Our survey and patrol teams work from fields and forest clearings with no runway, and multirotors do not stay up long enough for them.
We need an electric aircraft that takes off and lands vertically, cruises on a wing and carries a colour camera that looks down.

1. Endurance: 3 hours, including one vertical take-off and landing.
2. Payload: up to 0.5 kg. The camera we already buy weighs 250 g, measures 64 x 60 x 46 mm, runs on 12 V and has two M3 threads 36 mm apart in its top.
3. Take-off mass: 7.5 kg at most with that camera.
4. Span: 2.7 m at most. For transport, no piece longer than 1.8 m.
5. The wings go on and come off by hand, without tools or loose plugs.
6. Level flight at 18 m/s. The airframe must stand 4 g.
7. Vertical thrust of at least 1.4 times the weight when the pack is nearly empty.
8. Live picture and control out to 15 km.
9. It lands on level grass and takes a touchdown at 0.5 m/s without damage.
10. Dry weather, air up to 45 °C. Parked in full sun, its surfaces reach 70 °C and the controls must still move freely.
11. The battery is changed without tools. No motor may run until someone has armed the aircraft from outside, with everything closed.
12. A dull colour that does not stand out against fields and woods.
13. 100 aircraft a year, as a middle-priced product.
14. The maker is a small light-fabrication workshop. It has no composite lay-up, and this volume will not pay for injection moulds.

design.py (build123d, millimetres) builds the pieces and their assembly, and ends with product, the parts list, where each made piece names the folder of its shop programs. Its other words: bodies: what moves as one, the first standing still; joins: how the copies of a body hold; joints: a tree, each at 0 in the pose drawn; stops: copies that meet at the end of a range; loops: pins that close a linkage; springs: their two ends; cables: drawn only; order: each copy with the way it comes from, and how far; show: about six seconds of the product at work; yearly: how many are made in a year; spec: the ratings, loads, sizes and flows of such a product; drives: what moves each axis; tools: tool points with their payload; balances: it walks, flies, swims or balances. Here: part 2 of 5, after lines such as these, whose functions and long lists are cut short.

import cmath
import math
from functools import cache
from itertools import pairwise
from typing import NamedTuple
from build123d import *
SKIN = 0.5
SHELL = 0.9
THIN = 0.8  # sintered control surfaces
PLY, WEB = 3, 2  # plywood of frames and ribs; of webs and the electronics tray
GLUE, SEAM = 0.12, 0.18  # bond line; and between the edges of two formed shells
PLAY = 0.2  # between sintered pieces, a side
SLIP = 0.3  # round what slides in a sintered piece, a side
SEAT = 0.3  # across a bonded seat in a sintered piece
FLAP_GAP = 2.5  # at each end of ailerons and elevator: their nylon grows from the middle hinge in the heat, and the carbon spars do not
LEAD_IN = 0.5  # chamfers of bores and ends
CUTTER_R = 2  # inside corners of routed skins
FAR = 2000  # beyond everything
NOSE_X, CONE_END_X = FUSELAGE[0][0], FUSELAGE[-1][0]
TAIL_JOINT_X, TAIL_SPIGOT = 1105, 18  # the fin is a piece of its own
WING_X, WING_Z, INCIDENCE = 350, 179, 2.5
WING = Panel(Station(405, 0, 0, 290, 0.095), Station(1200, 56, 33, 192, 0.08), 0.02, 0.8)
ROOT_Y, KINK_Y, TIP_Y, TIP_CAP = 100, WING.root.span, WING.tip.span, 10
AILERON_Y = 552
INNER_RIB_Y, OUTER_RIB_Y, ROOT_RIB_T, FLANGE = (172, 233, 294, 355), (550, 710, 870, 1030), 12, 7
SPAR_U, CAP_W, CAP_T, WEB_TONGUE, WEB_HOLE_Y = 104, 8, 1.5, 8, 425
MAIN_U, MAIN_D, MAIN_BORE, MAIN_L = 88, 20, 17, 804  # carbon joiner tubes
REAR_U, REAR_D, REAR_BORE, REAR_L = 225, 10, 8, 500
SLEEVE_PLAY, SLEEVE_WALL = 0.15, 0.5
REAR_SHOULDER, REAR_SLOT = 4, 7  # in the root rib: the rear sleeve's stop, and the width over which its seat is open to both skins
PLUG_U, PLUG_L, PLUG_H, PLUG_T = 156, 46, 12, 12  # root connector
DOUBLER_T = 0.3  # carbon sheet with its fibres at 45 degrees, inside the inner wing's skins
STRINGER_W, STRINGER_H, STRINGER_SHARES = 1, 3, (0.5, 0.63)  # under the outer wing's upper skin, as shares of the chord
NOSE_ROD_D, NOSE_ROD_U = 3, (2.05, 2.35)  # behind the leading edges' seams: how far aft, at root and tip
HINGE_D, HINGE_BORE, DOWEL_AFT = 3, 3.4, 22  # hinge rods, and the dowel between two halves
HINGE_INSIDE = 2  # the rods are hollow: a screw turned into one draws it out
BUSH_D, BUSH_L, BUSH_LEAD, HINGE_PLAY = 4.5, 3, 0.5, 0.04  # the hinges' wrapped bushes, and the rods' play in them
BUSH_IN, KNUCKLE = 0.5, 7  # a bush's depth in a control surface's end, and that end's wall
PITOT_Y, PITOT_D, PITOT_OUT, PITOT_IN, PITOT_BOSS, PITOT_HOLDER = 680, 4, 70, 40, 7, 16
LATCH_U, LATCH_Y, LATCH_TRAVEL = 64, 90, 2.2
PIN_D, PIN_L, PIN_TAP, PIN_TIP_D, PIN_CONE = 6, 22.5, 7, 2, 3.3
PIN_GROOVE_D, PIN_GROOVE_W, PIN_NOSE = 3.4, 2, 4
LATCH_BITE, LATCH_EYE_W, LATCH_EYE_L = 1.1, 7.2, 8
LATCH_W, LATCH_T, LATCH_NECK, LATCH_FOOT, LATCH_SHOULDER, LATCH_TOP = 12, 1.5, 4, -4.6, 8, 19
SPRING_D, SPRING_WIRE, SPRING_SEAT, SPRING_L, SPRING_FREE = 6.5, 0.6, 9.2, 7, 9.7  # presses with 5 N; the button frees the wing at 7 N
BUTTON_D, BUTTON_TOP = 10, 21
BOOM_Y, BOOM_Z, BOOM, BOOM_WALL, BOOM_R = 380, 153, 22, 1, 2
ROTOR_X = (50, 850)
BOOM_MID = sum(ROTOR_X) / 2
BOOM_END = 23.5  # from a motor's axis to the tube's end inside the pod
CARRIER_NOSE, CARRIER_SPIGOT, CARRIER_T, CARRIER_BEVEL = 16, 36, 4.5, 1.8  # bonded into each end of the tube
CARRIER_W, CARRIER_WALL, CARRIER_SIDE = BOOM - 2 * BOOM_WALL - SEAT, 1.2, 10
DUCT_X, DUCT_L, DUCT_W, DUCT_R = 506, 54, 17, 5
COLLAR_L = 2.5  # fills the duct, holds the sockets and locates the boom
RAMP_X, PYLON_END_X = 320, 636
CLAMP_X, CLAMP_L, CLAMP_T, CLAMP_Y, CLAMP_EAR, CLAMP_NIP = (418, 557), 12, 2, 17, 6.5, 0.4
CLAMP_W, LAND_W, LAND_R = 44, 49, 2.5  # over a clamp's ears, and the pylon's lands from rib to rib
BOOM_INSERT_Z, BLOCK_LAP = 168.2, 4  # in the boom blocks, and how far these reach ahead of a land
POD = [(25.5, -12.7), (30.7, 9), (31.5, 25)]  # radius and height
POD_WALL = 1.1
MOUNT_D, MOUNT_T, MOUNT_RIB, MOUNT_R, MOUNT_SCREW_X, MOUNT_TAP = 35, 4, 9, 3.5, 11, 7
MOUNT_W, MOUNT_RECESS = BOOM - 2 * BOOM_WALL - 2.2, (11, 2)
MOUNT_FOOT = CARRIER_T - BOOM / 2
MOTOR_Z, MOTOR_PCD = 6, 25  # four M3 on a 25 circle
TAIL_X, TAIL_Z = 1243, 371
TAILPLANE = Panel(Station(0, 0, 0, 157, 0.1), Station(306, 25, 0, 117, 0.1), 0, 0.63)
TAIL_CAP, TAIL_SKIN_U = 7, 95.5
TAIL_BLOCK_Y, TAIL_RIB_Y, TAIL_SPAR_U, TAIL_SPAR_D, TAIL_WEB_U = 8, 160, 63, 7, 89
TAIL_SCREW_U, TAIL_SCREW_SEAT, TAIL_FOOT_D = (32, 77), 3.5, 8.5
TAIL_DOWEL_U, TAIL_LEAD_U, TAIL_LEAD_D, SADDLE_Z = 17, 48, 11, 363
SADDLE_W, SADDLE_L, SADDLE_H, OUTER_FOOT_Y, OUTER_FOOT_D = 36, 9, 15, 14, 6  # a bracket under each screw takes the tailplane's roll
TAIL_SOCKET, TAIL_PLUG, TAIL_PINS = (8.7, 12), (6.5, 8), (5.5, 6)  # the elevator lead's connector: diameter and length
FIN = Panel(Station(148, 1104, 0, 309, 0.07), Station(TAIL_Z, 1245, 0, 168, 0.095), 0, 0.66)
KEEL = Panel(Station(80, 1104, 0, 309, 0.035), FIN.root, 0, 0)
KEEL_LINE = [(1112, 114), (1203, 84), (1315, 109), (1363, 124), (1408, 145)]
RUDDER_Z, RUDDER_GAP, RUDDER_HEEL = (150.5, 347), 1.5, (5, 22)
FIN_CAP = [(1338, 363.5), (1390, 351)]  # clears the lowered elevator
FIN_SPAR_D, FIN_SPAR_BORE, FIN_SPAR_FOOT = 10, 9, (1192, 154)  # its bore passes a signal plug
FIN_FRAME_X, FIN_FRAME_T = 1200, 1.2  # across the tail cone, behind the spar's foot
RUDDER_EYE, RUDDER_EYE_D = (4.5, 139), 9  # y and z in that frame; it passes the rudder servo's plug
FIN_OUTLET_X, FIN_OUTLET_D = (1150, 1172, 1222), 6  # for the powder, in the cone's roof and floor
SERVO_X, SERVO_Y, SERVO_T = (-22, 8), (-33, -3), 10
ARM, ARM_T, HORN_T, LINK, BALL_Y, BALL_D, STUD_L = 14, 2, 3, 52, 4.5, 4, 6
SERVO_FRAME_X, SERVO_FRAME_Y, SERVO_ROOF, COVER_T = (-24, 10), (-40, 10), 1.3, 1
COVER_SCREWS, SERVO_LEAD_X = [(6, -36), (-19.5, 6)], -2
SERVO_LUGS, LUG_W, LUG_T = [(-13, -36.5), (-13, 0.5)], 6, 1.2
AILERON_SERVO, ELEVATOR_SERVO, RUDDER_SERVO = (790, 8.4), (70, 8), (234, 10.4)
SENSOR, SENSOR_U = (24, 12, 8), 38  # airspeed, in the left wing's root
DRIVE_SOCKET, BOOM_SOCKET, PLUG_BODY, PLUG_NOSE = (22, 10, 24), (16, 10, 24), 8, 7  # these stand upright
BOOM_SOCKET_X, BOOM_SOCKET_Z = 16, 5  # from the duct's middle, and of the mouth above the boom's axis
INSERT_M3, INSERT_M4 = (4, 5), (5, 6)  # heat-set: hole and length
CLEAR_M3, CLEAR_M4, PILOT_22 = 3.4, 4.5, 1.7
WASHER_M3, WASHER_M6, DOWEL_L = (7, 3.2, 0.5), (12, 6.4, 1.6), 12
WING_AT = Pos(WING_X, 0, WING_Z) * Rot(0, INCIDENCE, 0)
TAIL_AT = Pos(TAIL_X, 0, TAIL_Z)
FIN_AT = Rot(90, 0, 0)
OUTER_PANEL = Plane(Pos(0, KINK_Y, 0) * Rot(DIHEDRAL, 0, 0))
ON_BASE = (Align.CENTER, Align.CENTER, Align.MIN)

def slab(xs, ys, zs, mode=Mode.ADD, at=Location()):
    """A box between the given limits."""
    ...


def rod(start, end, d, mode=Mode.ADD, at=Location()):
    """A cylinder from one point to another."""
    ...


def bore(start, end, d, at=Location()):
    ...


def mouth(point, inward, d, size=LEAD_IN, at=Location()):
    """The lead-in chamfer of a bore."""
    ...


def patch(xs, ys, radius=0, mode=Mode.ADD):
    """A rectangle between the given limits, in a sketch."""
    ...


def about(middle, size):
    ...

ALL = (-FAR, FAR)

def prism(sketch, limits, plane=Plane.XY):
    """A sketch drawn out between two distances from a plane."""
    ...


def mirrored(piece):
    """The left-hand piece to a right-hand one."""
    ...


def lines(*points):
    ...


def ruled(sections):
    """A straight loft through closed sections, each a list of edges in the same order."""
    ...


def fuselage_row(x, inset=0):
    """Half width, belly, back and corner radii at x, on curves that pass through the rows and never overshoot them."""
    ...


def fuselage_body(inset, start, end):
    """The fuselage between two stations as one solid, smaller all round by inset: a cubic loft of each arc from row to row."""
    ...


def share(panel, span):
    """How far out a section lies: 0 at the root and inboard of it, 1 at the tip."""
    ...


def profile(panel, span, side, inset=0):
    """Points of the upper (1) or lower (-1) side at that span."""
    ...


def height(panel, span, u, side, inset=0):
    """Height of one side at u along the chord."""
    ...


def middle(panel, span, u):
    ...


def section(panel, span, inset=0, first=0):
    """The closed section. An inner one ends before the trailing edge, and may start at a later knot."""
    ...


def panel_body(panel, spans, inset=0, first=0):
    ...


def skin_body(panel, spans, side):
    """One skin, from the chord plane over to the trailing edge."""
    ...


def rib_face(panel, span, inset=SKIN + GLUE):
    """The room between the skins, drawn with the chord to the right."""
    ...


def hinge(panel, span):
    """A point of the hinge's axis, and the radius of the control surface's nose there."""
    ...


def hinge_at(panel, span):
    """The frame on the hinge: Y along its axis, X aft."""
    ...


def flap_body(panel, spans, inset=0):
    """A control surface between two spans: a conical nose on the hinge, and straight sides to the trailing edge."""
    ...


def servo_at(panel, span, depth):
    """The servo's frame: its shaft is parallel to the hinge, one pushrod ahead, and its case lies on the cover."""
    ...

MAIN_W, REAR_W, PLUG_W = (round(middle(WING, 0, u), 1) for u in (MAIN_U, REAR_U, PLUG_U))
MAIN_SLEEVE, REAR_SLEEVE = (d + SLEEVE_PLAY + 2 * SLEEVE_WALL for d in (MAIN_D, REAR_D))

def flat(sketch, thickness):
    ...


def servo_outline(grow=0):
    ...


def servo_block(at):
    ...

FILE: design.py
def cut_servo_bay(at):
    """The room for the case, its arm, lugs and plug, and the pilot holes of lugs and cover."""
    deep = (-SERVO_T, SERVO_T / 2 + SLIP)
    slab(*((a - SLIP, b + SLIP) for a, b in (SERVO_X, SERVO_Y)), deep, Mode.SUBTRACT, at)
    slab((-7.5, 7.5), (SERVO_Y[1], 3), deep, Mode.SUBTRACT, at)
    slab(about(SERVO_LEAD_X, 9), (SERVO_FRAME_Y[0] - 3, SERVO_Y[0]), (-2.5, 2.5), Mode.SUBTRACT, at)
    slab(about(SERVO_LEAD_X, 9), (SERVO_FRAME_Y[0] + 1.5, SERVO_Y[0]), (-SERVO_T, 0), Mode.SUBTRACT, at)
    for x, y in SERVO_LUGS:
        slab(about(x, LUG_W + 2 * SLIP), about(y, LUG_W + 2), (-SERVO_T, LUG_T / 2), Mode.SUBTRACT, at)
        bore((x, y, 0), (x, y, SERVO_T / 2 + SERVO_ROOF), PILOT_22, at)
    for x, y in COVER_SCREWS:
        bore((x, y, -SERVO_T), (x, y, 2.5), PILOT_22, at)


def servo_frame(panel, span, depth):
    """Bonded into the lower skin by a flange that follows it."""
    at = servo_at(panel, span, depth)
    spans = (span + SERVO_FRAME_Y[0] - 9, span + SERVO_FRAME_Y[1] + 9)
    with BuildPart() as seat:
        add(at * prism(servo_outline(6), (-SERVO_T, 2)))
        add(panel_body(panel, spans, SKIN + GLUE, first=1), mode=Mode.INTERSECT)
        add(panel_body(panel, spans, SKIN + GLUE + 1, first=1), mode=Mode.SUBTRACT)
        add(servo_block(at))
        cut_servo_bay(at)
    return seat.part


def servo_window(panel, span, depth, plane=Plane.XY):
    """The skin's opening round a servo frame, in the plane on which the skin is trimmed."""
    at = Plane(plane.location.inverse() * servo_at(panel, span, depth))
    return Pos(at.origin.X, at.origin.Y) * Rot(0, 0, math.degrees(math.atan2(at.x_dir.Y, at.x_dir.X))) * servo_outline(0.3)


def make_servo_cover():
    with BuildPart() as cover:
        with BuildSketch():
            add(servo_outline(1.5))
            SlotOverall(19, ARM_T + 1.4, mode=Mode.SUBTRACT)
            with Locations(*COVER_SCREWS):
                Circle(1.25, mode=Mode.SUBTRACT)
        extrude(amount=COVER_T)
    return cover.part


def horn(panel, span):
    with BuildSketch(Plane.XZ.offset(-ARM_T / 2)) as outline:
        Polygon((2, -2.5), (-3, 1.5 - ARM), (2.8, -1.8 - ARM), (17, -2), align=None)
        with Locations((0, -ARM)):
            Circle(3.4)
            Circle(1.05, mode=Mode.SUBTRACT)
    with BuildPart() as lever:
        extrude(outline.sketch, amount=HORN_T, dir=(0, -1, 0))
    return hinge_at(panel, span) * lever.part


def bush_places(panel, spans, notched=None):
    """The middles of a control surface's two bushes, each with Y pointing out of its end; the end at the middle hinge is notched."""
    return [hinge_at(panel, span) * turn * Pos(0, -BUSH_IN - BUSH_L / 2 - (PLY + 1) / 2 * (span == notched), 0)
            for span, turn in zip(spans, (Rot(0, 0, 180), Location()))]


def cut_bush_seats(places):
    for at in places:
        bore((0, -BUSH_L / 2, 0), (0, KNUCKLE, 0), BUSH_D + SEAT, at)


def flap(panel, spans, ribs, horn_span=None):
    """A hollow control surface with end walls, and ribs through which the powder runs out. Only its ends guide the rod."""
    at, length = hinge_at(panel, spans[0]), (hinge(panel, spans[1])[0] - hinge(panel, spans[0])[0]).length
    with BuildPart() as room:
        add(flap_body(panel, (spans[0] + 4, spans[1] - 4), THIN))
        for span in ribs:
            slab((-20, 22), about(0, HORN_T + 2 if span == horn_span else 1), (-20, 20), Mode.SUBTRACT, hinge_at(panel, span))
        for end in (0, length):
            slab((-20, BUSH_D), about(end, 2 * KNUCKLE), (-20, 20), Mode.SUBTRACT, at)
    with BuildPart() as surface:
        add(flap_body(panel, spans))
        add(room.part, mode=Mode.SUBTRACT)
        if horn_span:
            add(horn(panel, horn_span))
        bore((0, -10, 0), (0, length + 10, 0), HINGE_BORE, at)
        bore((0, KNUCKLE + 1, 0), (0, length - KNUCKLE - 1, 0), HINGE_D + 2, at)
        for end, inward in ((KNUCKLE, -1), (length - KNUCKLE, 1)):
            mouth((0, end, 0), (0, inward, 0), HINGE_BORE, at=at)
    return surface.part


def dowel_at(panel, span):
    """Of the dowel that lines up the halves of a control surface; Z runs along the span."""
    centre = hinge(panel, span)[0]
    aft = ((profile(panel, span, 1)[-1] + profile(panel, span, -1)[-1]) / 2 - centre).normalized()
    return Plane(centre + aft * DOWEL_AFT, x_dir=aft, z_dir=(0, 1, 0)).location


def flap_half(panel, spans, joint, ribs, horn_span=None):
    # Long control surfaces are sintered in two halves that meet at the middle hinge
    radius = hinge(panel, joint)[1]
    with BuildPart() as half:
        add(flap(panel, spans, ribs, horn_span))
        slab((-20, radius + 1), about(0, PLY + 1), (-20, 20), Mode.SUBTRACT, hinge_at(panel, joint))
        cut_bush_seats(bush_places(panel, spans, joint))
        bore((0, 0, -7), (0, 0, 7), 2 + SEAT, dowel_at(panel, joint))
        bore((-10, 0, -7), (-10, 0, 7), 4.2, dowel_at(panel, joint))  # powder outlet
    return half.part


@cache
def make_hinge_bush():
    """Bonded in with the rod through it, so that all of a hinge's bushes lie in line; it leaves the surface 0.3 degrees of play."""
    with BuildPart() as bush:
        Cylinder(BUSH_D / 2, BUSH_L, align=ON_BASE)
        chamfer(bush.edges().filter_by(GeomType.CIRCLE), BUSH_LEAD, BUSH_LEAD * math.tan(math.radians(20)), reference=bush.faces().filter_by(GeomType.CYLINDER)[0])
        bore((0, 0, 0), (0, 0, BUSH_L), HINGE_D)
        chamfer(bush.edges().filter_by(GeomType.CIRCLE).group_by(SortBy.RADIUS)[0], 0.15)
        slab(about(0, 0.14), (-BUSH_D, 0), ALL, Mode.SUBTRACT)  # the joint
    return bush.part


def nose_line(panel, span):
    """A point on the axis of the rod behind the leading edge."""
    root, tip = NOSE_ROD_U
    return profile(panel, span, 1)[0] + Vector(root + (tip - root) * share(panel, span), 0, 0)


def cut_for_nose_rod(panel, span):
    patch((-FAR, nose_line(panel, span).X + NOSE_ROD_D / 2 + 2 * GLUE), ALL, mode=Mode.SUBTRACT)


def nose_rod(panel, spans):
    """Bedded in adhesive in the lower skin's nose, it lines up the upper skin and laps the seam."""
    length = math.floor((nose_line(panel, spans[1]) - nose_line(panel, spans[0])).length - 0.5)
    with BuildPart() as part:
        Cylinder(NOSE_ROD_D / 2, length)
        Cylinder(NOSE_ROD_D / 2 - 0.5, length, mode=Mode.SUBTRACT)
    return part.part


# ---------------------------------------------------------------- wing; the right one, in the wing's frame

SKIN_Y = (ROOT_Y + PLAY, TIP_Y - TIP_CAP - PLAY)
REAR_SLEEVE_Y = SKIN_Y[0] + REAR_SHOULDER
# From the root to the boom, two doublers and two webs close a torsion box of 2300 mm2: GJ 600 N m2, 2300 N m a radian at the boom.
# Full thrust on one rotor twists it 0.4 degrees and shears the doublers with 3.3 N/mm, under half of what buckles them.
REAR_WEB_U = REAR_U - REAR_SLEEVE / 2 - GLUE - WEB
BOX_U, BOX_Y = (SPAR_U - CAP_W / 2, REAR_WEB_U + WEB), (SKIN_Y[0], INNER_RIB_Y[-1] + PLY / 2)
SPAR_Y = (ROOT_Y + ROOT_RIB_T + GLUE, BOX_Y[1], KINK_Y, *OUTER_RIB_Y, TIP_Y - TIP_CAP - FLANGE - PLAY)
RIB_Y = (*INNER_RIB_Y, KINK_Y, *OUTER_RIB_Y)
MID_HINGE_Y, BLOCK_W = OUTER_RIB_Y[2], KINK_Y - INNER_RIB_Y[-1] - PLY - 2 * GLUE
PITOT_LEAD = profile(WING, PITOT_Y, 1)[0]
PITOT_AT = Pos(PITOT_LEAD + Vector(0, 0, 1)) * Rot(0, 90, 0)  # Z runs aft


def on_outer_panel(point):
    return tuple(OUTER_PANEL.to_local_coords(point))[:2]


def cove(span, radii, more=0):
    """The point that lies so many nose radii, and more, ahead of the aileron's hinge."""
    centre, radius = hinge(WING, span)
    return centre - Vector(radii * radius + more, 0, 0)


def aileron_opening():
    inner, outer = (on_outer_panel(cove(span, 0.6)) for span in (AILERON_Y, TIP_Y + 10))
    with BuildSketch() as opening:
        Polygon(inner, (WING.root.chord + 10, inner[1]), (WING.root.chord + 10, outer[1]), outer, align=None)
        fillet(opening.vertices().sort_by_distance((*inner, 0))[0], CUTTER_R + 0.5)
    return opening.sketch


def pitot_notch(grow=0):
    u, y = on_outer_panel(PITOT_LEAD)
    with BuildSketch() as notch:
        patch((u - 10, u + 8 + grow), about(y, PITOT_BOSS + 1.6 + 2 * grow), CUTTER_R + 0.5 + grow)
    return notch.sketch


def over_boom(x):
    """The place along the chord at which the lower skin lies over the boom's x."""
    return round((WING_AT.inverse() * Pos(x, 0, BOOM_INSERT_Z - 1.5)).position.X, 1)


def boom_openings():
    """In the inner lower skin: notches from its outer edge for the pylon's lands, and the duct for the leads."""
    with BuildSketch() as openings:
        for x in CLAMP_X:
            patch(about(over_boom(x), CLAMP_L + 1), (BOOM_Y - LAND_W / 2 - 0.5, KINK_Y + 5), LAND_R + 0.5)
        patch(about(over_boom(DUCT_X), DUCT_L), about(BOOM_Y, DUCT_W + 2), DUCT_R)
    return openings.sketch


def outer_skin(spans, side, pitot):
    with BuildPart() as skin:
        add(skin_body(WING, spans, side))
        for opening in (aileron_opening(), pitot and pitot_notch(), side < 0 and servo_window(WING, *AILERON_SERVO, OUTER_PANEL)):
            if opening:
                add(prism(opening, (-30, 30), OUTER_PANEL), mode=Mode.SUBTRACT)
    return skin.part


UPPER_SKIN_Y = (SKIN_Y[0], KINK_Y, SKIN_Y[1])
# The lower skin is in two lengths that lie flat for trimming and meet on the kink rib
INNER_SKIN_Y, OUTER_SKIN_Y = (SKIN_Y[0], KINK_Y - GLUE), (KINK_Y + GLUE, SKIN_Y[1])


def make_right_upper_skin():
    return outer_skin(UPPER_SKIN_Y, 1, False)


def make_left_upper_skin():
    return mirrored(outer_skin(UPPER_SKIN_Y, 1, True))


def make_right_outer_lower_skin():
    return outer_skin(OUTER_SKIN_Y, -1, False)


def make_left_outer_lower_skin():
    return mirrored(outer_skin(OUTER_SKIN_Y, -1, True))


@cache
def make_right_inner_lower_skin():
    with BuildPart() as skin:
        add(skin_body(WING, INNER_SKIN_Y, -1))
        slab(ALL, ALL, (-GLUE, FAR), Mode.SUBTRACT)
        add(prism(boom_openings(), (-30, 30)), mode=Mode.SUBTRACT)
    return skin.part


def make_left_inner_lower_skin():
    return mirrored(make_right_inner_lower_skin())


def lining(span):
    """How far under the wing's surface the spars begin."""
    return SKIN + GLUE + (DOUBLER_T + GLUE) * (span <= BOX_Y[1])


def doubler(side):
    """A plain rectangle, laid into the skin's curve."""
    with BuildPart() as sheet:
        add(panel_body(WING, about(0, BOX_Y[1] - BOX_Y[0]), SKIN + GLUE, first=2))
        add(panel_body(WING, (-KINK_Y, KINK_Y), SKIN + GLUE + DOUBLER_T, first=1), mode=Mode.SUBTRACT)
        slab(BOX_U, ALL, (PLUG_W, side * FAR), Mode.INTERSECT)
    return sheet.part


def make_upper_doubler():
    return doubler(1)


def make_lower_doubler():
    return doubler(-1)


def beside_doublers():
    """All of a section that the doublers leave to a rib."""
    with BuildSketch() as room:
        patch((-FAR, FAR), (-50, 50))
        patch((BOX_U[0] - PLAY / 2, BOX_U[1] + PLAY), ALL, mode=Mode.SUBTRACT)
        add(rib_face(WING, 0, lining(0)))
    return room.sketch


def cap_faces(span, side):
    """Heights of a spar cap's outer and inner face."""
    outer = side * min(side * height(WING, span, u, side, lining(span)) for u in about(SPAR_U, CAP_W))
    return outer, outer - side * CAP_T


def spar_cap(side):
    """Drawn from behind, with the span to the right."""
    outer, inner = zip(*([(span, w) for w in cap_faces(span, side)] for span in SPAR_Y))
    with BuildPart() as cap:
        with BuildSketch():
            Polygon(*(outer + inner[::-1])[::-side], align=None)
        extrude(amount=CAP_W / 2, both=True)
    return cap.part


def make_upper_spar_cap():
    return spar_cap(1)


def make_lower_spar_cap():
    return spar_cap(-1)


def make_spar_web():
    """The ribs halve into it from above, and its tongue is bonded into the root rib."""
    spans = (SPAR_Y[0] - WEB_TONGUE, *SPAR_Y[1:])
    lower, upper = ([(span, cap_faces(span, side)[1] - side * GLUE) for span in spans] for side in (-1, 1))
    with BuildPart() as web:
        with BuildSketch():
            Polygon(*lower, *upper[::-1], align=None)
            for span in RIB_Y:
                patch(about(span, PLY + PLAY), (middle(WING, span, SPAR_U), 100), mode=Mode.SUBTRACT)
            with Locations((WEB_HOLE_Y, middle(WING, WEB_HOLE_Y, SPAR_U))):
                Circle(2.5, mode=Mode.SUBTRACT)  # the airspeed sensor's lead
        extrude(amount=WEB)
    return web.part


def make_rear_web():
    """The torsion box's rear wall, from the root past the boom; the rear sleeve is bonded along its back."""
    spans = (*SPAR_Y[:2], KINK_Y - PLY / 2 - GLUE)
    lower, upper = ([(span, height(WING, span, BOX_U[1], side, lining(span))) for span in spans] for side in (-1, 1))
    with BuildPart() as web:
        with BuildSketch():
            Polygon(*lower, *upper[::-1], align=None)
        extrude(amount=WEB)
    return web.part


STRINGER_Y = (KINK_Y + PLY / 2 + PLAY, SPAR_Y[-1])


def stringer_top(part, span):
    """A point on the upper edge of the stringer that lies at that part of the chord."""
    root, tip = (Vector(u := s.lead + part * s.chord, s.span, height(WING, s.span, u, 1, SKIN + GLUE)) for s in WING[:2])
    return root + (tip - root) * share(WING, span)


@cache
def make_stringer():
    """Two of them part the upper skin into strips that follow the spar to 4 g without buckling."""
    with BuildPart() as strip:
        Box(STRINGER_W, math.floor(STRINGER_Y[1] - STRINGER_Y[0]), STRINGER_H, align=(Align.CENTER, Align.CENTER, Align.MAX))
    return strip.part


# The left wing's outer nose rod is in two lengths, either side of the pitot's holder
INNER_NOSE_Y, OUTER_NOSE_Y = (SPAR_Y[0], KINK_Y), (KINK_Y, SPAR_Y[-1])
MIDDLE_NOSE_Y, TIP_NOSE_Y = (KINK_Y, PITOT_Y - PITOT_HOLDER / 2), (PITOT_Y + PITOT_HOLDER / 2, SPAR_Y[-1])


def make_inner_nose_rod():
    return nose_rod(WING, INNER_NOSE_Y)


def make_outer_nose_rod():
    return nose_rod(WING, OUTER_NOSE_Y)


def make_middle_nose_rod():
    return nose_rod(WING, MIDDLE_NOSE_Y)


def make_tip_nose_rod():
    return nose_rod(WING, TIP_NOSE_Y)


def aileron_web_ends(spans):
    return [cove(span, 1, 1.5) for span in spans]


AILERON_WEB_Y = ((OUTER_RIB_Y[0] + PLY / 2 + GLUE, MID_HINGE_Y - PLY / 2 - GLUE), (MID_HINGE_Y + PLY / 2 + GLUE, SPAR_Y[-1]))


def aileron_web(spans):
    """Closes the skins ahead of the aileron."""
    ends = aileron_web_ends(spans)
    along = (0, math.hypot(ends[1].X - ends[0].X, spans[1] - spans[0]))
    lower, upper = ([(s, height(WING, p.Y, p.X, side, SKIN + GLUE)) for s, p in zip(along, ends)] for side in (-1, 1))
    with BuildPart() as web:
        with BuildSketch():
            Polygon(*lower, *upper[::-1], align=None)
        extrude(amount=WEB)
    return web.part


def make_inner_aileron_web():
    return aileron_web(AILERON_WEB_Y[0])


def make_outer_aileron_web():
    return aileron_web(AILERON_WEB_Y[1])


def rib(span, holes):
    """A rib with notches for the spar, and slots: from, to and height."""
    with BuildSketch() as plate:
        add(rib_face(WING, span))
        cut_for_nose_rod(WING, span)
        for side in (-1, 1):
            patch(about(SPAR_U, CAP_W + PLAY), (cap_faces(span, side)[1] - side * GLUE, side * 100), mode=Mode.SUBTRACT)
        patch(about(SPAR_U, WEB + PLAY), (-100, middle(WING, span, SPAR_U) + GLUE), mode=Mode.SUBTRACT)
        for front, rear, high in holes:
            with Locations(((front + rear) / 2, middle(WING, span, (front + rear) / 2))):
                SlotOverall(rear - front, high, mode=Mode.SUBTRACT)
    return plate.sketch


INNER_RIB_HOLES = [(24, 54, 12), (PLUG_U - PLUG_L / 2, PLUG_U + PLUG_L / 2, 8)]  # the rear one is low: the boom's couple passes it


@cache
def make_inner_rib():
    """It ends on the rear web."""
    with BuildSketch() as plate:
        add(rib(INNER_RIB_Y[0], INNER_RIB_HOLES))
        add(beside_doublers(), mode=Mode.INTERSECT)
        patch((REAR_WEB_U - GLUE, FAR), ALL, mode=Mode.SUBTRACT)
        with Locations((MAIN_U, MAIN_W)):
            Circle(MAIN_SLEEVE / 2 + 0.05, mode=Mode.SUBTRACT)
    return flat(plate.sketch, PLY)


def make_kink_rib():
    """Blind: it stops the main joiner."""
    return flat(rib(KINK_Y, INNER_RIB_HOLES), PLY)


def outer_rib(span):
    lead = profile(WING, span, 1)[0].X
    slot = round((height(WING, span, 186, 1) - height(WING, span, 186, -1)) * 0.55)
    centre, radius = hinge(WING, span)
    first, second = (stringer_top(part, span) for part in STRINGER_SHARES)
    with BuildSketch() as plate:
        add(rib(span, [(lead + 22, 90, slot), (116, first.X - 4, slot), (first.X + 4, second.X - 4, slot)]))
        for top in (first, second):
            patch(about(top.X, STRINGER_W + PLAY), (top.Z - STRINGER_H - GLUE, FAR), mode=Mode.SUBTRACT)
        if span == MID_HINGE_Y:
            patch((cove(span, 0.6).X, FAR), ALL, mode=Mode.SUBTRACT)
            with Locations((centre.X, centre.Z)):
                Circle(radius - 0.3)
        elif span > AILERON_Y:
            patch((cove(span, 1, 1.5 + WEB + GLUE).X, FAR), ALL, mode=Mode.SUBTRACT)
        with Locations((centre.X, centre.Z)):
            Circle((BUSH_D + SEAT) / 2, mode=Mode.SUBTRACT)
    return flat(plate.sketch, PLY)


def make_aileron_root_rib():
    return outer_rib(OUTER_RIB_Y[0])


def make_servo_rib():
    return outer_rib(OUTER_RIB_Y[1])


def make_hinge_rib():
    return outer_rib(OUTER_RIB_Y[2])


def make_outer_rib():
    return outer_rib(OUTER_RIB_Y[3])


def plug_outline(grow):
    return Pos(PLUG_U, PLUG_W) * Face.make_rect(PLUG_L + 2 * grow, PLUG_H + 2 * grow)


SENSOR_W, SENSOR_Y = round(middle(WING, 0, SENSOR_U), 1), ROOT_Y + 0.5 + SENSOR[2]


def sensor_outline(grow):
    return Pos(SENSOR_U, SENSOR_W) * Face.make_rect(SENSOR[0] + 2 * grow, SENSOR[1] + 2 * grow)


def root_rib(sensor):
    """The main sleeve passes through it; the rear one lies in a fork between the skins, against a shoulder."""
    spans = (SKIN_Y[0], ROOT_Y + ROOT_RIB_T)
    tubes = ((MAIN_U, MAIN_W, MAIN_SLEEVE), (REAR_U, REAR_W, REAR_SLEEVE))
    with BuildPart() as room:
        add(panel_body(WING, (spans[0] + 1.6, spans[1] + 1), SKIN + 1.7))
        for u, w, d in (*tubes, (LATCH_U, 0, PIN_D + 1)):
            bore((u, 0, w), (u, TIP_Y, w), d + 3.6)
        for chords in ((MAIN_U, SPAR_U + 4), (REAR_WEB_U - 2, REAR_U), (REAR_U + 25, FAR)):
            slab(chords, ALL, ALL, Mode.SUBTRACT)
        add(prism(plug_outline(1.2), ALL, Plane.XZ), mode=Mode.SUBTRACT)
        if sensor:
            add(prism(sensor_outline(1.3), ALL, Plane.XZ), mode=Mode.SUBTRACT)
    with BuildPart() as root:
        add(panel_body(WING, spans, SKIN + GLUE))
        add(prism(beside_doublers(), (-KINK_Y, 0), Plane.XZ), mode=Mode.INTERSECT)
        add(room.part, mode=Mode.SUBTRACT)
        for u, w, d in ((MAIN_U, MAIN_W, MAIN_SLEEVE + SEAT), (REAR_U, REAR_W, REAR_D + 2 * SLIP)):
            bore((u, 0, w), (u, TIP_Y, w), d)
            mouth((u, spans[0], w), (0, 1, 0), d, 0.3)
        bore((REAR_U, REAR_SLEEVE_Y, REAR_W), (REAR_U, TIP_Y, REAR_W), REAR_SLEEVE + SEAT)
        mouth((REAR_U, spans[1], REAR_W), (0, -1, 0), REAR_SLEEVE + SEAT)
        slab(about(REAR_U, REAR_SLOT), (REAR_SLEEVE_Y, TIP_Y), ALL, Mode.SUBTRACT)
        add(prism(plug_outline(SEAT / 2), ALL, Plane.XZ), mode=Mode.SUBTRACT)
        slab(about(SPAR_U, WEB + SEAT), (spans[1] - WEB_TONGUE, TIP_Y), ALL, Mode.SUBTRACT)
        bore((LATCH_U, 0, 0), (LATCH_U, PIN_END_Y, 0), PIN_D + SEAT)
        mouth((LATCH_U, spans[0], 0), (0, 1, 0), PIN_D + SEAT)
        bore((LATCH_U, 0, 0), (LATCH_U, TIP_Y, 0), CLEAR_M3)
        if sensor:
            add(prism(sensor_outline(SLIP), (-SENSOR_Y, 0), Plane.XZ), mode=Mode.SUBTRACT)
            add(prism(sensor_outline(-1.5), ALL, Plane.XZ), mode=Mode.SUBTRACT)
    return root.part


def make_right_root_rib():
    return root_rib(False)


def make_left_root_rib():
    """With a pocket for the airspeed sensor, which comes out when the wing is off."""
    return mirrored(root_rib(True))


def boom_block(x, chords):
    """Between the two ribs over the boom; it carries the inserts of one clamp."""
    with BuildPart() as block:
        add(panel_body(WING, about(0, BLOCK_W), SKIN + GLUE))
        slab(chords, ALL, ALL, Mode.INTERSECT)
        slab(ALL, about(0, 2 * CLAMP_Y - 10), (height(WING, 0, chords[0], -1) + 4, 100), Mode.SUBTRACT)
        bore((MAIN_U, -FAR, MAIN_W), (MAIN_U, FAR, MAIN_W), MAIN_SLEEVE + SEAT)
        for y in (-CLAMP_Y, CLAMP_Y):
            bore((x, y, BOOM_Z), (x, y, BOOM_INSERT_Z + INSERT_M3[1]), INSERT_M3[0], WING_AT.inverse())
            bore((x, y, BOOM_Z), (x, y, BOOM_INSERT_Z + INSERT_M3[1] + 2), CLEAR_M3, WING_AT.inverse())
    return block.part


@cache
def make_front_boom_block():
    return boom_block(CLAMP_X[0], (over_boom(CLAMP_X[0]) - CLAMP_L / 2 - BLOCK_LAP, SPAR_U - CAP_W / 2 - 0.3))


@cache
def make_rear_boom_block():
    return boom_block(CLAMP_X[1], (over_boom(CLAMP_X[1]) - CLAMP_L / 2 - BLOCK_LAP, REAR_WEB_U - GLUE))


def tip_cap(panel, length, web_u):
    """Closes a tip, with a flange inside the skins, and holds the end of the hinge rod."""
    tip = panel.tip.span
    with BuildPart() as room:
        add(panel_body(panel, (tip - length - FLANGE - 1, tip - 1.2), SKIN + 1.1, first=1))
        slab((web_u - 1.2, FAR), ALL, ALL, Mode.SUBTRACT)
    with BuildPart() as cap:
        add(panel_body(panel, (tip - length - FLANGE, tip - length + 1), SKIN + GLUE))
        slab((web_u, FAR), ALL, ALL, Mode.SUBTRACT)
        add(panel_body(panel, (tip - length, tip)))
        add(room.part, mode=Mode.SUBTRACT)
        bore((0, -30, 0), (0, 30, 0), HINGE_D + SEAT, hinge_at(panel, tip - length))
        mouth((0, 0, 0), (0, -1, 0), HINGE_D + SEAT, 0.3, hinge_at(panel, tip))
    return cap.part


@cache
def make_right_wing_tip():
    return tip_cap(WING, TIP_CAP, cove(TIP_Y - TIP_CAP, 1, 1.5).X)


def make_left_wing_tip():
    return mirrored(make_right_wing_tip())


INNER_AILERON_Y, OUTER_AILERON_Y = (AILERON_Y + FLAP_GAP, MID_HINGE_Y), (MID_HINGE_Y, TIP_Y - TIP_CAP - FLAP_GAP)


@cache
def make_right_inner_aileron():
    return flap_half(WING, INNER_AILERON_Y, MID_HINGE_Y, (670, AILERON_SERVO[0]), AILERON_SERVO[0])


def make_left_inner_aileron():
    return mirrored(make_right_inner_aileron())


@cache
def make_right_outer_aileron():
    return flap_half(WING, OUTER_AILERON_Y, MID_HINGE_Y, (980, 1085))


def make_left_outer_aileron():
    return mirrored(make_right_outer_aileron())


@cache
def make_right_servo_frame():
    return servo_frame(WING, *AILERON_SERVO)


def make_left_servo_frame():
    return mirrored(make_right_servo_frame())


def make_pitot_holder():
    """Fills the notch in the left wing's leading edge."""
    spans = about(PITOT_Y, PITOT_HOLDER)
    with BuildPart() as nose:
        add(panel_body(WING, spans))
        add(prism(pitot_notch(-PLAY), (-30, 30), OUTER_PANEL), mode=Mode.INTERSECT)
    with BuildPart() as holder:
        add(panel_body(WING, spans, SKIN + GLUE))
        slab((PITOT_LEAD.X + 28, FAR), ALL, ALL, Mode.SUBTRACT)
        add(nose.part)
        rod((0, 0, -12), (0, 0, 7), PITOT_BOSS - 0.6, at=PITOT_AT)
        bore((0, 0, -20), (0, 0, 40), PITOT_D + SEAT, PITOT_AT)
    return mirrored(holder.part)


# ---------------------------------------------------------------- wing root and latch

PIN_TIP_Y = LATCH_Y - PIN_GROOVE_W / 2 - PIN_NOSE
PIN_END_Y = PIN_TIP_Y + PIN_L
REAR_SEATS = (round(height(WING, 0, REAR_U, -1) + 0.3, 1), round(height(WING, 0, REAR_U, 1) - 0.5, 1))  # of the joiner screw's washers

@cache
def make_right_root_fitting():
    """The stub on the fuselage's side: it carries the joiners, the socket and the latch."""
    inboard = 40
    with BuildPart() as room:
        add(panel_body(WING, (inboard - 1, ROOT_Y - 1.6), 1))
        for u, w, d in ((MAIN_U, MAIN_W, MAIN_SLEEVE + 3.4), (REAR_U, REAR_W, REAR_D + 7)):
            bore((u, 0, w), (u, TIP_Y, w), d)
        slab(about(LATCH_U, LATCH_W + 4), (LATCH_Y - 12, ROOT_Y), ALL, Mode.SUBTRACT)
        add(prism(plug_outline(1.2), (-ROOT_Y, PLUG_T - ROOT_Y), Plane.XZ), mode=Mode.SUBTRACT)
    with BuildPart() as fitting:
        add(panel_body(WING, (inboard, ROOT_Y)))
        add(room.part, mode=Mode.SUBTRACT)
        for u, w, d, floor in ((MAIN_U, MAIN_W, MAIN_SLEEVE + SEAT, 0), (REAR_U, REAR_W, REAR_D + SEAT, 0), (LATCH_U, 0, LATCH_EYE_W, PIN_TIP_Y - 1)):
            bore((u, floor, w), (u, TIP_Y, w), d)
            mouth((u, ROOT_Y, w), (0, -1, 0), d)
        add(prism(plug_outline(SEAT / 2), (-TIP_Y, PLUG_T - ROOT_Y), Plane.XZ), mode=Mode.SUBTRACT)
        latch = Pos(LATCH_U, LATCH_Y, 0)
        slab(about(0, LATCH_W + 2 * SLIP), about(0, LATCH_T + 2 * PLAY), (-30, LATCH_SHOULDER), Mode.SUBTRACT, latch)
        slab(about(0, LATCH_NECK + 2 * SLIP), about(0, LATCH_T + 2 * PLAY), (0, 30), Mode.SUBTRACT, latch)
        bore((0, 0, SPRING_SEAT), (0, 0, 30), SPRING_D + 0.8, latch)
        bore((0, 0, SPRING_SEAT + SPRING_L - LATCH_TRAVEL), (0, 0, 30), BUTTON_D + 2 * SLIP, latch)
        screw = Pos(REAR_U, LATCH_Y, 0)
        bore((0, 0, -30), (0, 0, 30), CLEAR_M3, screw)
        bore((0, 0, -30), (0, 0, REAR_SEATS[0]), WASHER_M3[0] + 2 * SLIP, screw)
        bore((0, 0, REAR_SEATS[1]), (0, 0, 30), WASHER_M3[0] + 2 * SLIP, screw)
        add(WING_AT.inverse() * fuselage_body(-PLAY, WING_X - 10, WING_X + WING.root.chord + 10), mode=Mode.SUBTRACT)
    return fitting.part


def make_left_root_fitting():
    return mirrored(make_right_root_fitting())


def make_latch_pin():
    """Along Z from its tip. The cone pushes the plate down until it rises into the groove."""
    r, groove = PIN_D / 2, (PIN_NOSE, PIN_NOSE + PIN_GROOVE_W)
    with BuildPart() as pin:
        with BuildSketch(Plane.XZ):
            Polygon((0, 0), (PIN_TIP_D / 2, 0), (r, PIN_CONE), (r, groove[0]), (PIN_GROOVE_D / 2, groove[0]), (PIN_GROOVE_D / 2, groove[1]),
                    (r, groove[1]), (r, PIN_L), (0, PIN_L), align=None)
        revolve(axis=Axis.Z)
        bore((0, 0, PIN_L - PIN_TAP), (0, 0, PIN_L), 3)
        bore((0, 0, PIN_L - PIN_TAP - 2), (0, 0, PIN_L), 2.5)
    return pin.part


def make_latch_plate():
    with BuildPart() as plate:
        with BuildSketch():
            patch(about(0, LATCH_W), (LATCH_FOOT, LATCH_SHOULDER), 1)
            patch(about(0, LATCH_NECK), (0, LATCH_TOP))
            with Locations((0, (LATCH_EYE_L - PIN_D) / 2 + LATCH_BITE)):
                SlotOverall(LATCH_EYE_L, LATCH_EYE_W, rotation=90, mode=Mode.SUBTRACT)
        extrude(amount=LATCH_T)
    return plate.part


def make_latch_button():
    base = SPRING_SEAT + SPRING_L
    with BuildPart() as button:
        Cylinder(BUTTON_D / 2, BUTTON_TOP - base, align=ON_BASE)
        fillet(button.edges().sort_by(Axis.Z)[-1], 1.2)
        Box(LATCH_NECK + SEAT, LATCH_T + SEAT, LATCH_TOP - base, align=ON_BASE, mode=Mode.SUBTRACT)
    return button.part


def tube(d, inside, length, lead=0, flare=0):
    """From z = 0 upward, with a chamfer on both ends outside (lead) or inside (flare)."""
    with BuildPart() as part:
        with BuildSketch():
            Circle(d / 2)
            if inside:
                Circle(inside / 2, mode=Mode.SUBTRACT)
        extrude(amount=length)
        if lead or flare:
            chamfer(part.edges().filter_by(GeomType.CIRCLE).group_by(SortBy.RADIUS)[-1 if lead else 0], lead or flare)
    return part.part


def make_latch_spring():
    return tube(SPRING_D, SPRING_D - 2 * SPRING_WIRE, SPRING_L)


def make_main_joiner():
    return tube(MAIN_D, MAIN_BORE, MAIN_L, 1)


def make_rear_joiner():
    with BuildPart() as joiner:
        add(tube(REAR_D, REAR_BORE, REAR_L, LEAD_IN))
        for z in about(REAR_L / 2, 2 * LATCH_Y):
            bore((0, -REAR_D, z), (0, REAR_D, z), 3.1)
    return joiner.part


def make_fuselage_sleeve():
    return tube(MAIN_SLEEVE, MAIN_D + SLEEVE_PLAY, 2 * ROOT_Y, flare=0.3)


def make_main_sleeve():
    return tube(MAIN_SLEEVE, MAIN_D + SLEEVE_PLAY, KINK_Y - PLY / 2 - SKIN_Y[0], flare=0.3)


def make_rear_sleeve():
    return tube(REAR_SLEEVE, REAR_D + SLEEVE_PLAY, REAR_L / 2 + 5 - REAR_SLEEVE_Y, flare=0.3)


AILERON_ROD_Y = (OUTER_RIB_Y[0] - 3, TIP_Y - 1)


def make_aileron_rod():
    return tube(HINGE_D - HINGE_PLAY, HINGE_INSIDE, AILERON_ROD_Y[1] - AILERON_ROD_Y[0], 0.3)


# ---------------------------------------------------------------- tailplane, in its own frame

TAIL_SKIN_Y = TAILPLANE.tip.span - TAIL_CAP - PLAY
TAIL_WEB_Y = (TAIL_BLOCK_Y + GLUE, TAIL_SKIN_Y - FLANGE)
TAIL_SPAR_L = 2 * (TAILPLANE.tip.span - 1.4)
OUTER_FEET = [(u, side * OUTER_FOOT_Y) for u in TAIL_SCREW_U for side in (-1, 1)]


def tail_openings(side):
    with BuildSketch() as openings:
        with Locations(*((u, 0) for u in TAIL_SCREW_U)):
            Circle(TAIL_FOOT_D / 2 + 0.25)
        if side < 0:
            for u, d in ((TAIL_LEAD_U, TAIL_LEAD_D), (TAIL_DOWEL_U, CLEAR_M4)):
                with Locations((u, 0)):
                    Circle(d / 2)
            with Locations(*OUTER_FEET):
                Circle(OUTER_FOOT_D / 2 + 0.25)
            add(servo_window(TAILPLANE, *ELEVATOR_SERVO))
    return openings.sketch


def tail_skin(side):
    with BuildPart() as skin:
        add(skin_body(TAILPLANE, (-TAIL_SKIN_Y, 0, TAIL_SKIN_Y), side))
        slab((TAIL_SKIN_U, FAR), ALL, ALL, Mode.SUBTRACT)
        slab(ALL, ALL, (side * SEAM / 2, -side * FAR), Mode.SUBTRACT)
        add(prism(tail_openings(side), (-20, 20)), mode=Mode.SUBTRACT)
    return skin.part


def make_upper_tail_skin():
    return tail_skin(1)


def make_lower_tail_skin():
    return tail_skin(-1)


def over_saddle():
    """The tailplane's middle with a little room under its skin."""
    return Pos(0, 0, -GLUE) * panel_body(TAILPLANE, (-20, 0, 20))


def make_tail_block():
    """The tailplane's middle: two screw columns and four outer feet that stand on the fin, the way of the servo's lead, and the middle hinge."""
    centre, radius = hinge(TAILPLANE, 0)
    with BuildSketch() as plan:
        patch((-FAR, TAIL_WEB_U + WEB), about(0, 2 * TAIL_BLOCK_Y))
        for u in TAIL_SCREW_U:
            patch(about(u, SADDLE_L), about(0, SADDLE_W), 2)
    with BuildPart() as feet:
        for u in TAIL_SCREW_U:
            rod((u, 0, -20), (u, 0, 0), TAIL_FOOT_D)
        for u, y in OUTER_FEET:
            rod((u, y, -20), (u, y, 0), OUTER_FOOT_D)
        add(over_saddle(), mode=Mode.INTERSECT)
    with BuildPart() as block:
        add(panel_body(TAILPLANE, (-SADDLE_W, 0, SADDLE_W), SKIN + GLUE))
        add(prism(plan.sketch, (-20, 20)), mode=Mode.INTERSECT)
        add(feet.part)
        slab((TAIL_WEB_U, centre.X), about(0, PLY), about(0, 2 * radius - 3))
        rod(centre - Vector(0, PLY / 2, 0), centre + Vector(0, PLY / 2, 0), 2 * radius - 2)
        for u, d in ((centre.X, BUSH_D), (TAIL_SPAR_U, TAIL_SPAR_D)):
            bore((u, -FAR, 0), (u, FAR, 0), d + SEAT)
        add(prism(Pos(TAIL_LEAD_U - 1, 0) * Face.make_rect(18, 10), ALL, Plane.XZ), mode=Mode.SUBTRACT)
        for u, d in ((TAIL_LEAD_U, TAIL_LEAD_D), (TAIL_DOWEL_U, 3 + SEAT)):
            bore((u, 0, -20), (u, 0, 1), d)
        for u in TAIL_SCREW_U:
            bore((u, 0, -20), (u, 0, 20), CLEAR_M4)
            bore((u, 0, TAIL_SCREW_SEAT), (u, 0, 20), 8.2)
    return block.part


def make_tail_rib():
    with BuildSketch() as plate:
        add(rib_face(TAILPLANE, TAIL_RIB_Y))
        cut_for_nose_rod(TAILPLANE, TAIL_RIB_Y)
        patch((TAIL_WEB_U - GLUE, FAR), ALL, mode=Mode.SUBTRACT)
        with Locations((TAIL_SPAR_U, 0)):
            Circle(TAIL_SPAR_D / 2 + 0.05, mode=Mode.SUBTRACT)
    return flat(plate.sketch, PLY)


def make_tail_web():
    heights = [(span, height(TAILPLANE, span, TAIL_WEB_U + WEB, 1, SKIN + GLUE)) for span in TAIL_WEB_Y]
    with BuildPart() as web:
        with BuildSketch():
            Polygon(*((span, -w) for span, w in heights), *heights[::-1], align=None)
        extrude(amount=WEB)
    return web.part


def make_tail_nose_rod():
    return nose_rod(TAILPLANE, TAIL_WEB_Y)


@cache
def make_tail_tip():
    return tip_cap(TAILPLANE, TAIL_CAP, TAIL_WEB_U + WEB)


ELEVATOR_Y = (0, TAILPLANE.tip.span - TAIL_CAP - FLAP_GAP)


def make_right_elevator():
    return flap_half(TAILPLANE, ELEVATOR_Y, 0, (ELEVATOR_SERVO[0], 180), ELEVATOR_SERVO[0])


def make_left_elevator():
    return mirrored(flap_half(TAILPLANE, ELEVATOR_Y, 0, (100, 200)))


def make_elevator_servo_frame():
    return servo_frame(TAILPLANE, *ELEVATOR_SERVO)


def make_tail_spar():
    return tube(TAIL_SPAR_D, TAIL_SPAR_D - 2, TAIL_SPAR_L, LEAD_IN)


def make_elevator_rod():
    return tube(HINGE_D - HINGE_PLAY, HINGE_INSIDE, 2 * TAILPLANE.tip.span - 2, 0.3)


# ---------------------------------------------------------------- fin and rudder

FIN_SPAR_TOP = Vector(TAIL_X + TAIL_LEAD_U - 1, 0, SADDLE_Z)
FIN_SPAR_BASE = Vector(FIN_SPAR_FOOT[0], 0, FIN_SPAR_FOOT[1])
FIN_SPAR_AT = Plane(FIN_SPAR_BASE, x_dir=(0, 1, 0), z_dir=FIN_SPAR_TOP - FIN_SPAR_BASE).location
FIN_SPAR_L = round((FIN_SPAR_TOP - FIN_SPAR_BASE).length) - 3
RUDDER_AT = FIN_AT * hinge_at(FIN, RUDDER_Z[0])
RUDDER_L = (hinge(FIN, RUDDER_Z[1])[0] - hinge(FIN, RUDDER_Z[0])[0]).length
RUDDER_ROD = (-10, round(RUDDER_L) + 10)  # along the hinge


def side_view(*corners):
    """A polygon of (x, z), drawn out across the aircraft."""
    return prism(Face(Wire(lines(*corners, corners[0]))), (-60, 60), Plane.XZ)


def behind_hinge(radii, more, heights):
    """All between two heights that lies aft of a line ahead of the rudder's hinge."""
    a, b = ((hinge(FIN, z)[0].X - radii * hinge(FIN, z)[1] - more, z) for z in heights)
    return side_view(a, (FAR, a[1]), (FAR, b[1]), b)


def saddle_brackets():
    """Across the fin's top under each screw; the front one also grips the spar."""
    side = [(SADDLE_W / 2, TAIL_Z - 1), (SADDLE_W / 2, SADDLE_Z - 2.5), (4, SADDLE_Z - SADDLE_H)]
    with BuildPart() as brackets:
        with BuildSketch(*(Plane.YZ.offset(TAIL_X + u) for u in TAIL_SCREW_U)):
            Polygon(*side[::-1], *((-y, z) for y, z in side), align=None)
        extrude(amount=SADDLE_L / 2, both=True)
    return brackets.part


def make_fin():
    """The end of the tail cone, the keel, the fin and the tailplane's saddle; it plugs into the fuselage.

    The cone runs on as a closed tube between fin and keel, and its frame takes the spar's moment.
    """
    base, servo = FIN.root.span, FIN_AT * servo_at(FIN, *RUDDER_SERVO)
    bay = (RUDDER_Z[0] - RUDDER_GAP, RUDDER_Z[1] + RUDDER_GAP)
    cone, room_end, foot = fuselage_body(0, TAIL_JOINT_X, CONE_END_X), CONE_END_X - 30, -8

    def over_keel(inset):
        line = [(x, z + 1.1 * inset) for x, z in KEEL_LINE]
        return side_view((FIN.root.lead - 5, line[0][1]), *line, (line[-1][0], bay[0] + 1), (FAR, bay[0] + 1), (FAR, FAR), (FIN.root.lead - 5, FAR))

    with BuildPart() as upper_room:
        add(FIN_AT * panel_body(FIN, (base + 0.6, SADDLE_Z - 3), SHELL))
        add(behind_hinge(1, 2, (base, TAIL_Z)), mode=Mode.SUBTRACT)
        add(cone, mode=Mode.SUBTRACT)
        bore((0, 0, foot), (0, 0, FIN_SPAR_L + 20), FIN_SPAR_D + 2, FIN_SPAR_AT)
        slab((-20, 20), about(0, SHELL), (foot, FIN_SPAR_L + 20), Mode.SUBTRACT, FIN_SPAR_AT)
        bore((TAIL_X + TAIL_DOWEL_U, 0, SADDLE_Z - 10), (TAIL_X + TAIL_DOWEL_U, 0, TAIL_Z), 9)
        add(saddle_brackets(), mode=Mode.SUBTRACT)
    with BuildPart() as keel_room:
        add(FIN_AT * panel_body(KEEL, (KEEL.root.span, base - 0.6), SHELL, first=2))
        add(over_keel(SHELL), mode=Mode.INTERSECT)
        add(fuselage_body(0, TAIL_JOINT_X, room_end - 2), mode=Mode.SUBTRACT)  # the cone's end stays open to the keel
        bore((0, RUDDER_ROD[0] - 2, 0), (0, 5, 0), HINGE_D + 4, RUDDER_AT)
    with BuildPart() as cone_room:
        add(fuselage_body(SHELL, TAIL_JOINT_X + 3, room_end))
        slab(about(FIN_FRAME_X, FIN_FRAME_T), ALL, ALL, Mode.SUBTRACT)
        rod(*((x, *RUDDER_EYE) for x in about(FIN_FRAME_X, 2 * FIN_FRAME_T)), RUDDER_EYE_D)
    with BuildPart() as recess:
        with Locations(RUDDER_AT * Pos(0, -10, 0) * Rot(-90, 0, 0)):
            Cone(*(hinge(FIN, z)[1] + 0.8 for z in RUDDER_Z), RUDDER_L + 20, align=ON_BASE)
        slab(ALL, ALL, bay, Mode.INTERSECT)
        add(behind_hinge(0.75, 0, bay))
    with BuildPart() as fin:
        add(FIN_AT * ruled([section(KEEL, KEEL.root.span), section(FIN, base), section(FIN, TAIL_Z - 1)]))
        add(over_keel(0), mode=Mode.INTERSECT)
        add(recess.part, mode=Mode.SUBTRACT)
        add(saddle_brackets())
        add(TAIL_AT * over_saddle(), mode=Mode.SUBTRACT)
        add(side_view(*FIN_CAP, (FIN_CAP[1][0], RUDDER_Z[1]), (FAR, RUDDER_Z[1]), (FAR, FAR), (FIN_CAP[0][0], FAR)), mode=Mode.SUBTRACT)
        add(cone)
        add(fuselage_body(SHELL + GLUE, TAIL_JOINT_X - TAIL_SPIGOT, TAIL_JOINT_X + 1))
        add(fuselage_body(2 * SHELL + GLUE, TAIL_JOINT_X - TAIL_SPIGOT - 1, TAIL_JOINT_X + 10), mode=Mode.SUBTRACT)
        for room in (cone_room, upper_room, keel_room):
            add(room.part, mode=Mode.SUBTRACT)
        for x in FIN_OUTLET_X:
            _, belly, back, *_ = fuselage_row(x)
            bore((x, 0, belly - 2), (x, 0, back + 2), FIN_OUTLET_D)
        add(servo_block(servo))
        cut_servo_bay(servo)
        bore((SERVO_LEAD_X, -112, 3), (SERVO_LEAD_X, -85, 3), 9, servo)  # the servo's lead, through the floor
        bore((0, 0, 0), (0, 0, FIN_SPAR_L + 30), FIN_SPAR_D + SEAT, FIN_SPAR_AT)
        bore((0, 0, foot), (0, 0, 1), FIN_SPAR_BORE, FIN_SPAR_AT)
        bore((0, RUDDER_ROD[0], 0), (0, RUDDER_L + 30, 0), HINGE_D + SEAT, RUDDER_AT)
        for u in TAIL_SCREW_U:
            bore((TAIL_X + u, 0, SADDLE_Z - INSERT_M4[1]), (TAIL_X + u, 0, TAIL_Z), INSERT_M4[0])
        bore((TAIL_X + TAIL_DOWEL_U, 0, SADDLE_Z - 5), (TAIL_X + TAIL_DOWEL_U, 0, TAIL_Z), 3 + SEAT)
    return fin.part


def make_rudder():
    """In the fin's frame."""
    at, tail = hinge_at(FIN, RUDDER_Z[0]), FIN.root.lead + FIN.root.chord
    with BuildPart() as rudder:
        add(flap(FIN, RUDDER_Z, (RUDDER_SERVO[0], 292), RUDDER_SERVO[0]))
        rod((0, -0.55, 0), (0, 3, 0), BUSH_D + 3, at=at)  # thrust boss
        cut_bush_seats(bush_places(FIN, RUDDER_Z))
        with BuildSketch():
            Polygon((tail - RUDDER_HEEL[0], RUDDER_Z[0] - 1), (tail + 1, RUDDER_Z[0] - 1), (tail + 1, RUDDER_Z[0] + RUDDER_HEEL[1]), align=None)
        extrude(amount=20, both=True, mode=Mode.SUBTRACT)
        bore((20, -10, 0), (20, 15, 0), 6, at)  # powder outlet
    return rudder.part


def make_fin_spar():
    return tube(FIN_SPAR_D, FIN_SPAR_BORE, FIN_SPAR_L, 0.3)


def tail_pins():
    """They point to -Z; a flat keys them."""
    with BuildPart() as pins:
        rod((0, 0, -TAIL_PINS[1]), (0, 0, 0), TAIL_PINS[0])
        slab((TAIL_PINS[0] / 2 - 0.7, FAR), ALL, ALL, Mode.SUBTRACT)
    return pins.part


def make_tail_socket():
    """In the spar's mouth, so that the tailplane comes off with a short lead of its own."""
    with BuildPart() as socket:
        rod((0, 0, -TAIL_SOCKET[1]), (0, 0, 0), TAIL_SOCKET[0])
        chamfer(socket.edges().sort_by(Axis.Z)[0], LEAD_IN)
        add(tail_pins(), mode=Mode.SUBTRACT)
    return socket.part


def make_tail_plug():
    with BuildPart() as plug:
        rod((0, 0, 0), (0, 0, TAIL_PLUG[1]), TAIL_PLUG[0])
        add(tail_pins())
        chamfer(plug.edges().group_by(Axis.Z)[0], 0.3)
    return plug.part


def make_rudder_rod():
    return tube(HINGE_D - HINGE_PLAY, HINGE_INSIDE, RUDDER_ROD[1] - RUDDER_ROD[0], 0.3)


# ---------------------------------------------------------------- booms and lift drives


BOOM_HALF = ROTOR_X[1] - BOOM_MID - BOOM_END
MOUNT_TAPS = (-MOUNT_SCREW_X, 0, MOUNT_SCREW_X)  # the outer two screws clamp metal to metal; the middle one holds the pod


def duct_outline(inset=0):
    with BuildSketch() as outline:
        patch(about(DUCT_X, DUCT_L - 2 * inset), about(0, DUCT_W - 2 * inset), DUCT_R - inset)
    return outline.sketch


@cache
def make_boom():
    with BuildPart() as boom:
        with BuildSketch(Plane.YZ):
            RectangleRounded(BOOM, BOOM, BOOM_R)
            RectangleRounded(BOOM - 2 * BOOM_WALL, BOOM - 2 * BOOM_WALL, BOOM_R - BOOM_WALL, mode=Mode.SUBTRACT)
        extrude(amount=BOOM_HALF, both=True)
        with BuildSketch():
            add(Pos(-BOOM_MID, 0) * duct_outline())
        extrude(amount=BOOM, mode=Mode.SUBTRACT)
    return boom.part


def carrier_outline():
    with BuildSketch() as outline:
        patch((-CARRIER_NOSE, BOOM_END + CARRIER_SPIGOT), about(0, CARRIER_W))
        chamfer(outline.vertices().group_by(Axis.X)[-1], LEAD_IN)
        fillet(outline.vertices().group_by(Axis.X)[0], 3)
    return outline.sketch


@cache
def make_motor_carrier():
    """Carries a motor's mount out of the closed tube. Its spigot is a channel whose floor, open to a blade, cools the controller."""
    under, half = -BOOM / 2, CARRIER_W / 2
    with BuildPart() as carrier:
        add(prism(carrier_outline(), (under, MOUNT_FOOT + CARRIER_SIDE)))
        slab((-FAR, BOOM_END), ALL, (MOUNT_FOOT, FAR), Mode.SUBTRACT)
        slab(ALL, about(0, CARRIER_W - 2 * CARRIER_WALL), (MOUNT_FOOT, FAR), Mode.SUBTRACT)
        slab((BOOM_END, FAR), ALL, (-FAR, -half), Mode.SUBTRACT)  # the step stops on the tube's end
        with BuildSketch(Plane.YZ):
            with Locations((-half, under), (half, under)):
                RegularPolygon(CARRIER_BEVEL, 4)  # clears the tube's inside corners
        extrude(amount=FAR, both=True, mode=Mode.SUBTRACT)
        for x in MOUNT_TAPS:
            bore((x, 0, under), (x, 0, MOUNT_FOOT), CLEAR_M3)
    return carrier.part


@cache
def make_pylon():
    """The saddle between boom and wing, with its ramp up to the leading edge. Only its lands bear, on the blocks inside the skin."""
    base = BOOM_Z + BOOM / 2
    with BuildPart() as lands:
        with BuildSketch(Plane.XY.offset(base)):
            for x in CLAMP_X:
                patch(about(x, CLAMP_L), about(0, LAND_W), LAND_R)
        extrude(amount=8)
        add(WING_AT * panel_body(WING, (-40, 40), SKIN + GLUE / 2), mode=Mode.SUBTRACT)
    with BuildPart() as pylon:
        with BuildSketch(Plane.XZ):
            with BuildLine():
                ramp = ThreePointArc((RAMP_X, base + THIN), (RAMP_X + 18, base + 6.5), (WING_X + 1.5, WING_Z - 1))
                Polyline(ramp @ 1, (PYLON_END_X, base + 3), (PYLON_END_X, base), (RAMP_X, base), ramp @ 0)
            make_face()
        extrude(amount=BOOM / 2 - 0.5, both=True)
        between = (CLAMP_X[0] + CLAMP_L / 2 + 0.5, CLAMP_X[1] - CLAMP_L / 2 - 0.5)
        slab(CLAMP_X, about(0, BOOM + 2 * CLAMP_T), (base, base + 8))
        for side in (-1, 1):
            slab(between, (side * (BOOM / 2 + PLAY), side * (BOOM / 2 + CLAMP_T)), (base - 6, base))  # cheeks beside the duct
        add(WING_AT * Pos(0, 0, -SLIP) * panel_body(WING, (-40, 40)), mode=Mode.SUBTRACT)
        add(lands.part)
        add(prism(duct_outline(PLAY), (base - COLLAR_L, base)))
        chamfer(pylon.faces().filter_by_position(Axis.Z, base - COLLAR_L - 0.01, base - COLLAR_L + 0.01).filter_by(Plane.XY)[0].edges(), 0.3)
        with BuildSketch(Plane.XY.offset(base)):
            for xs in ((WING_X + 12, CLAMP_X[0] - 20), (CLAMP_X[0] + 12, DUCT_X - DUCT_L / 2 - 5)):
                patch(xs, about(0, BOOM - 7), 4)  # lightening
            with Locations(*((x, y) for x in CLAMP_X for y in (-CLAMP_Y, CLAMP_Y))):
                Circle(CLEAR_M3 / 2)
        extrude(amount=BOOM, mode=Mode.SUBTRACT)
        for x in about(DUCT_X, 2 * BOOM_SOCKET_X):
            slab(about(x, BOOM_SOCKET[0] + SEAT), about(0, BOOM_SOCKET[1] + SEAT), ALL, Mode.SUBTRACT)
    return pylon.part


@cache
def make_boom_clamp():
    """Its ears stand short of the pylon, so that the screws squeeze the boom."""
    top = BOOM / 2 - CLAMP_NIP
    with BuildPart() as clamp:
        with BuildSketch(Plane.YZ) as strap:
            patch(about(0, BOOM + 2 * CLAMP_T), (-BOOM / 2 - CLAMP_T, top), 3)
            patch(about(0, CLAMP_W), (top - CLAMP_EAR, top))
            patch(about(0, BOOM + 2 * PLAY), (-BOOM / 2, BOOM), BOOM_R - 0.3, Mode.SUBTRACT)
            chamfer([v for v in strap.vertices().group_by(Axis.Y)[-1] if abs(v.X) < BOOM / 2 + 1], LEAD_IN)
        extrude(amount=CLAMP_L / 2, both=True)
        for y in (-CLAMP_Y, CLAMP_Y):
            bore((0, y, 0), (0, y, BOOM), CLEAR_M3)
    return clamp.part


@cache
def make_pod():
    """The cup round a lift motor; the boom enters from +X."""
    floor = -BOOM / 2
    with BuildPart() as pod:
        with BuildSketch(Plane.XZ) as wall:
            Polygon((0, POD[0][1]), *POD, *((r - POD_WALL, max(z, floor)) for r, z in POD[::-1]), (0, floor), align=None)
            fillet(wall.vertices().sort_by_distance((*POD[0], 0))[0], 2)
            fillet([v for v in wall.vertices() if abs(v.Y - POD[1][1]) < 0.01], 60)
        revolve(axis=Axis.Z)
        slab((0, FAR), about(0, BOOM + 2 * PLAY), (floor, BOOM / 2 + PLAY), Mode.SUBTRACT)
        with BuildSketch():
            Circle(CLEAR_M3 / 2)
            with GridLocations(2 * MOUNT_SCREW_X, 0, 2, 1):
                Circle(3.4)  # round the heads of the mount's screws
            with Locations((0, -17), (0, 17)):
                SlotOverall(20, 6)  # cooling air
        extrude(amount=-BOOM, mode=Mode.SUBTRACT)
    return pod.part


def mount_foot():
    with BuildSketch() as foot:
        Rectangle(2 * MOUNT_SCREW_X + MOUNT_RIB, MOUNT_RIB)
        Rectangle(MOUNT_RIB, MOUNT_W)
        fillet([v for v in foot.vertices() if abs(v.X) < MOUNT_RIB and abs(v.Y) < MOUNT_RIB / 2 + 0.1], MOUNT_R)
    return foot.sketch


MOTOR_HOLES = [cmath.rect(MOTOR_PCD / 2, math.radians(45 + 90 * k)) for k in range(4)]
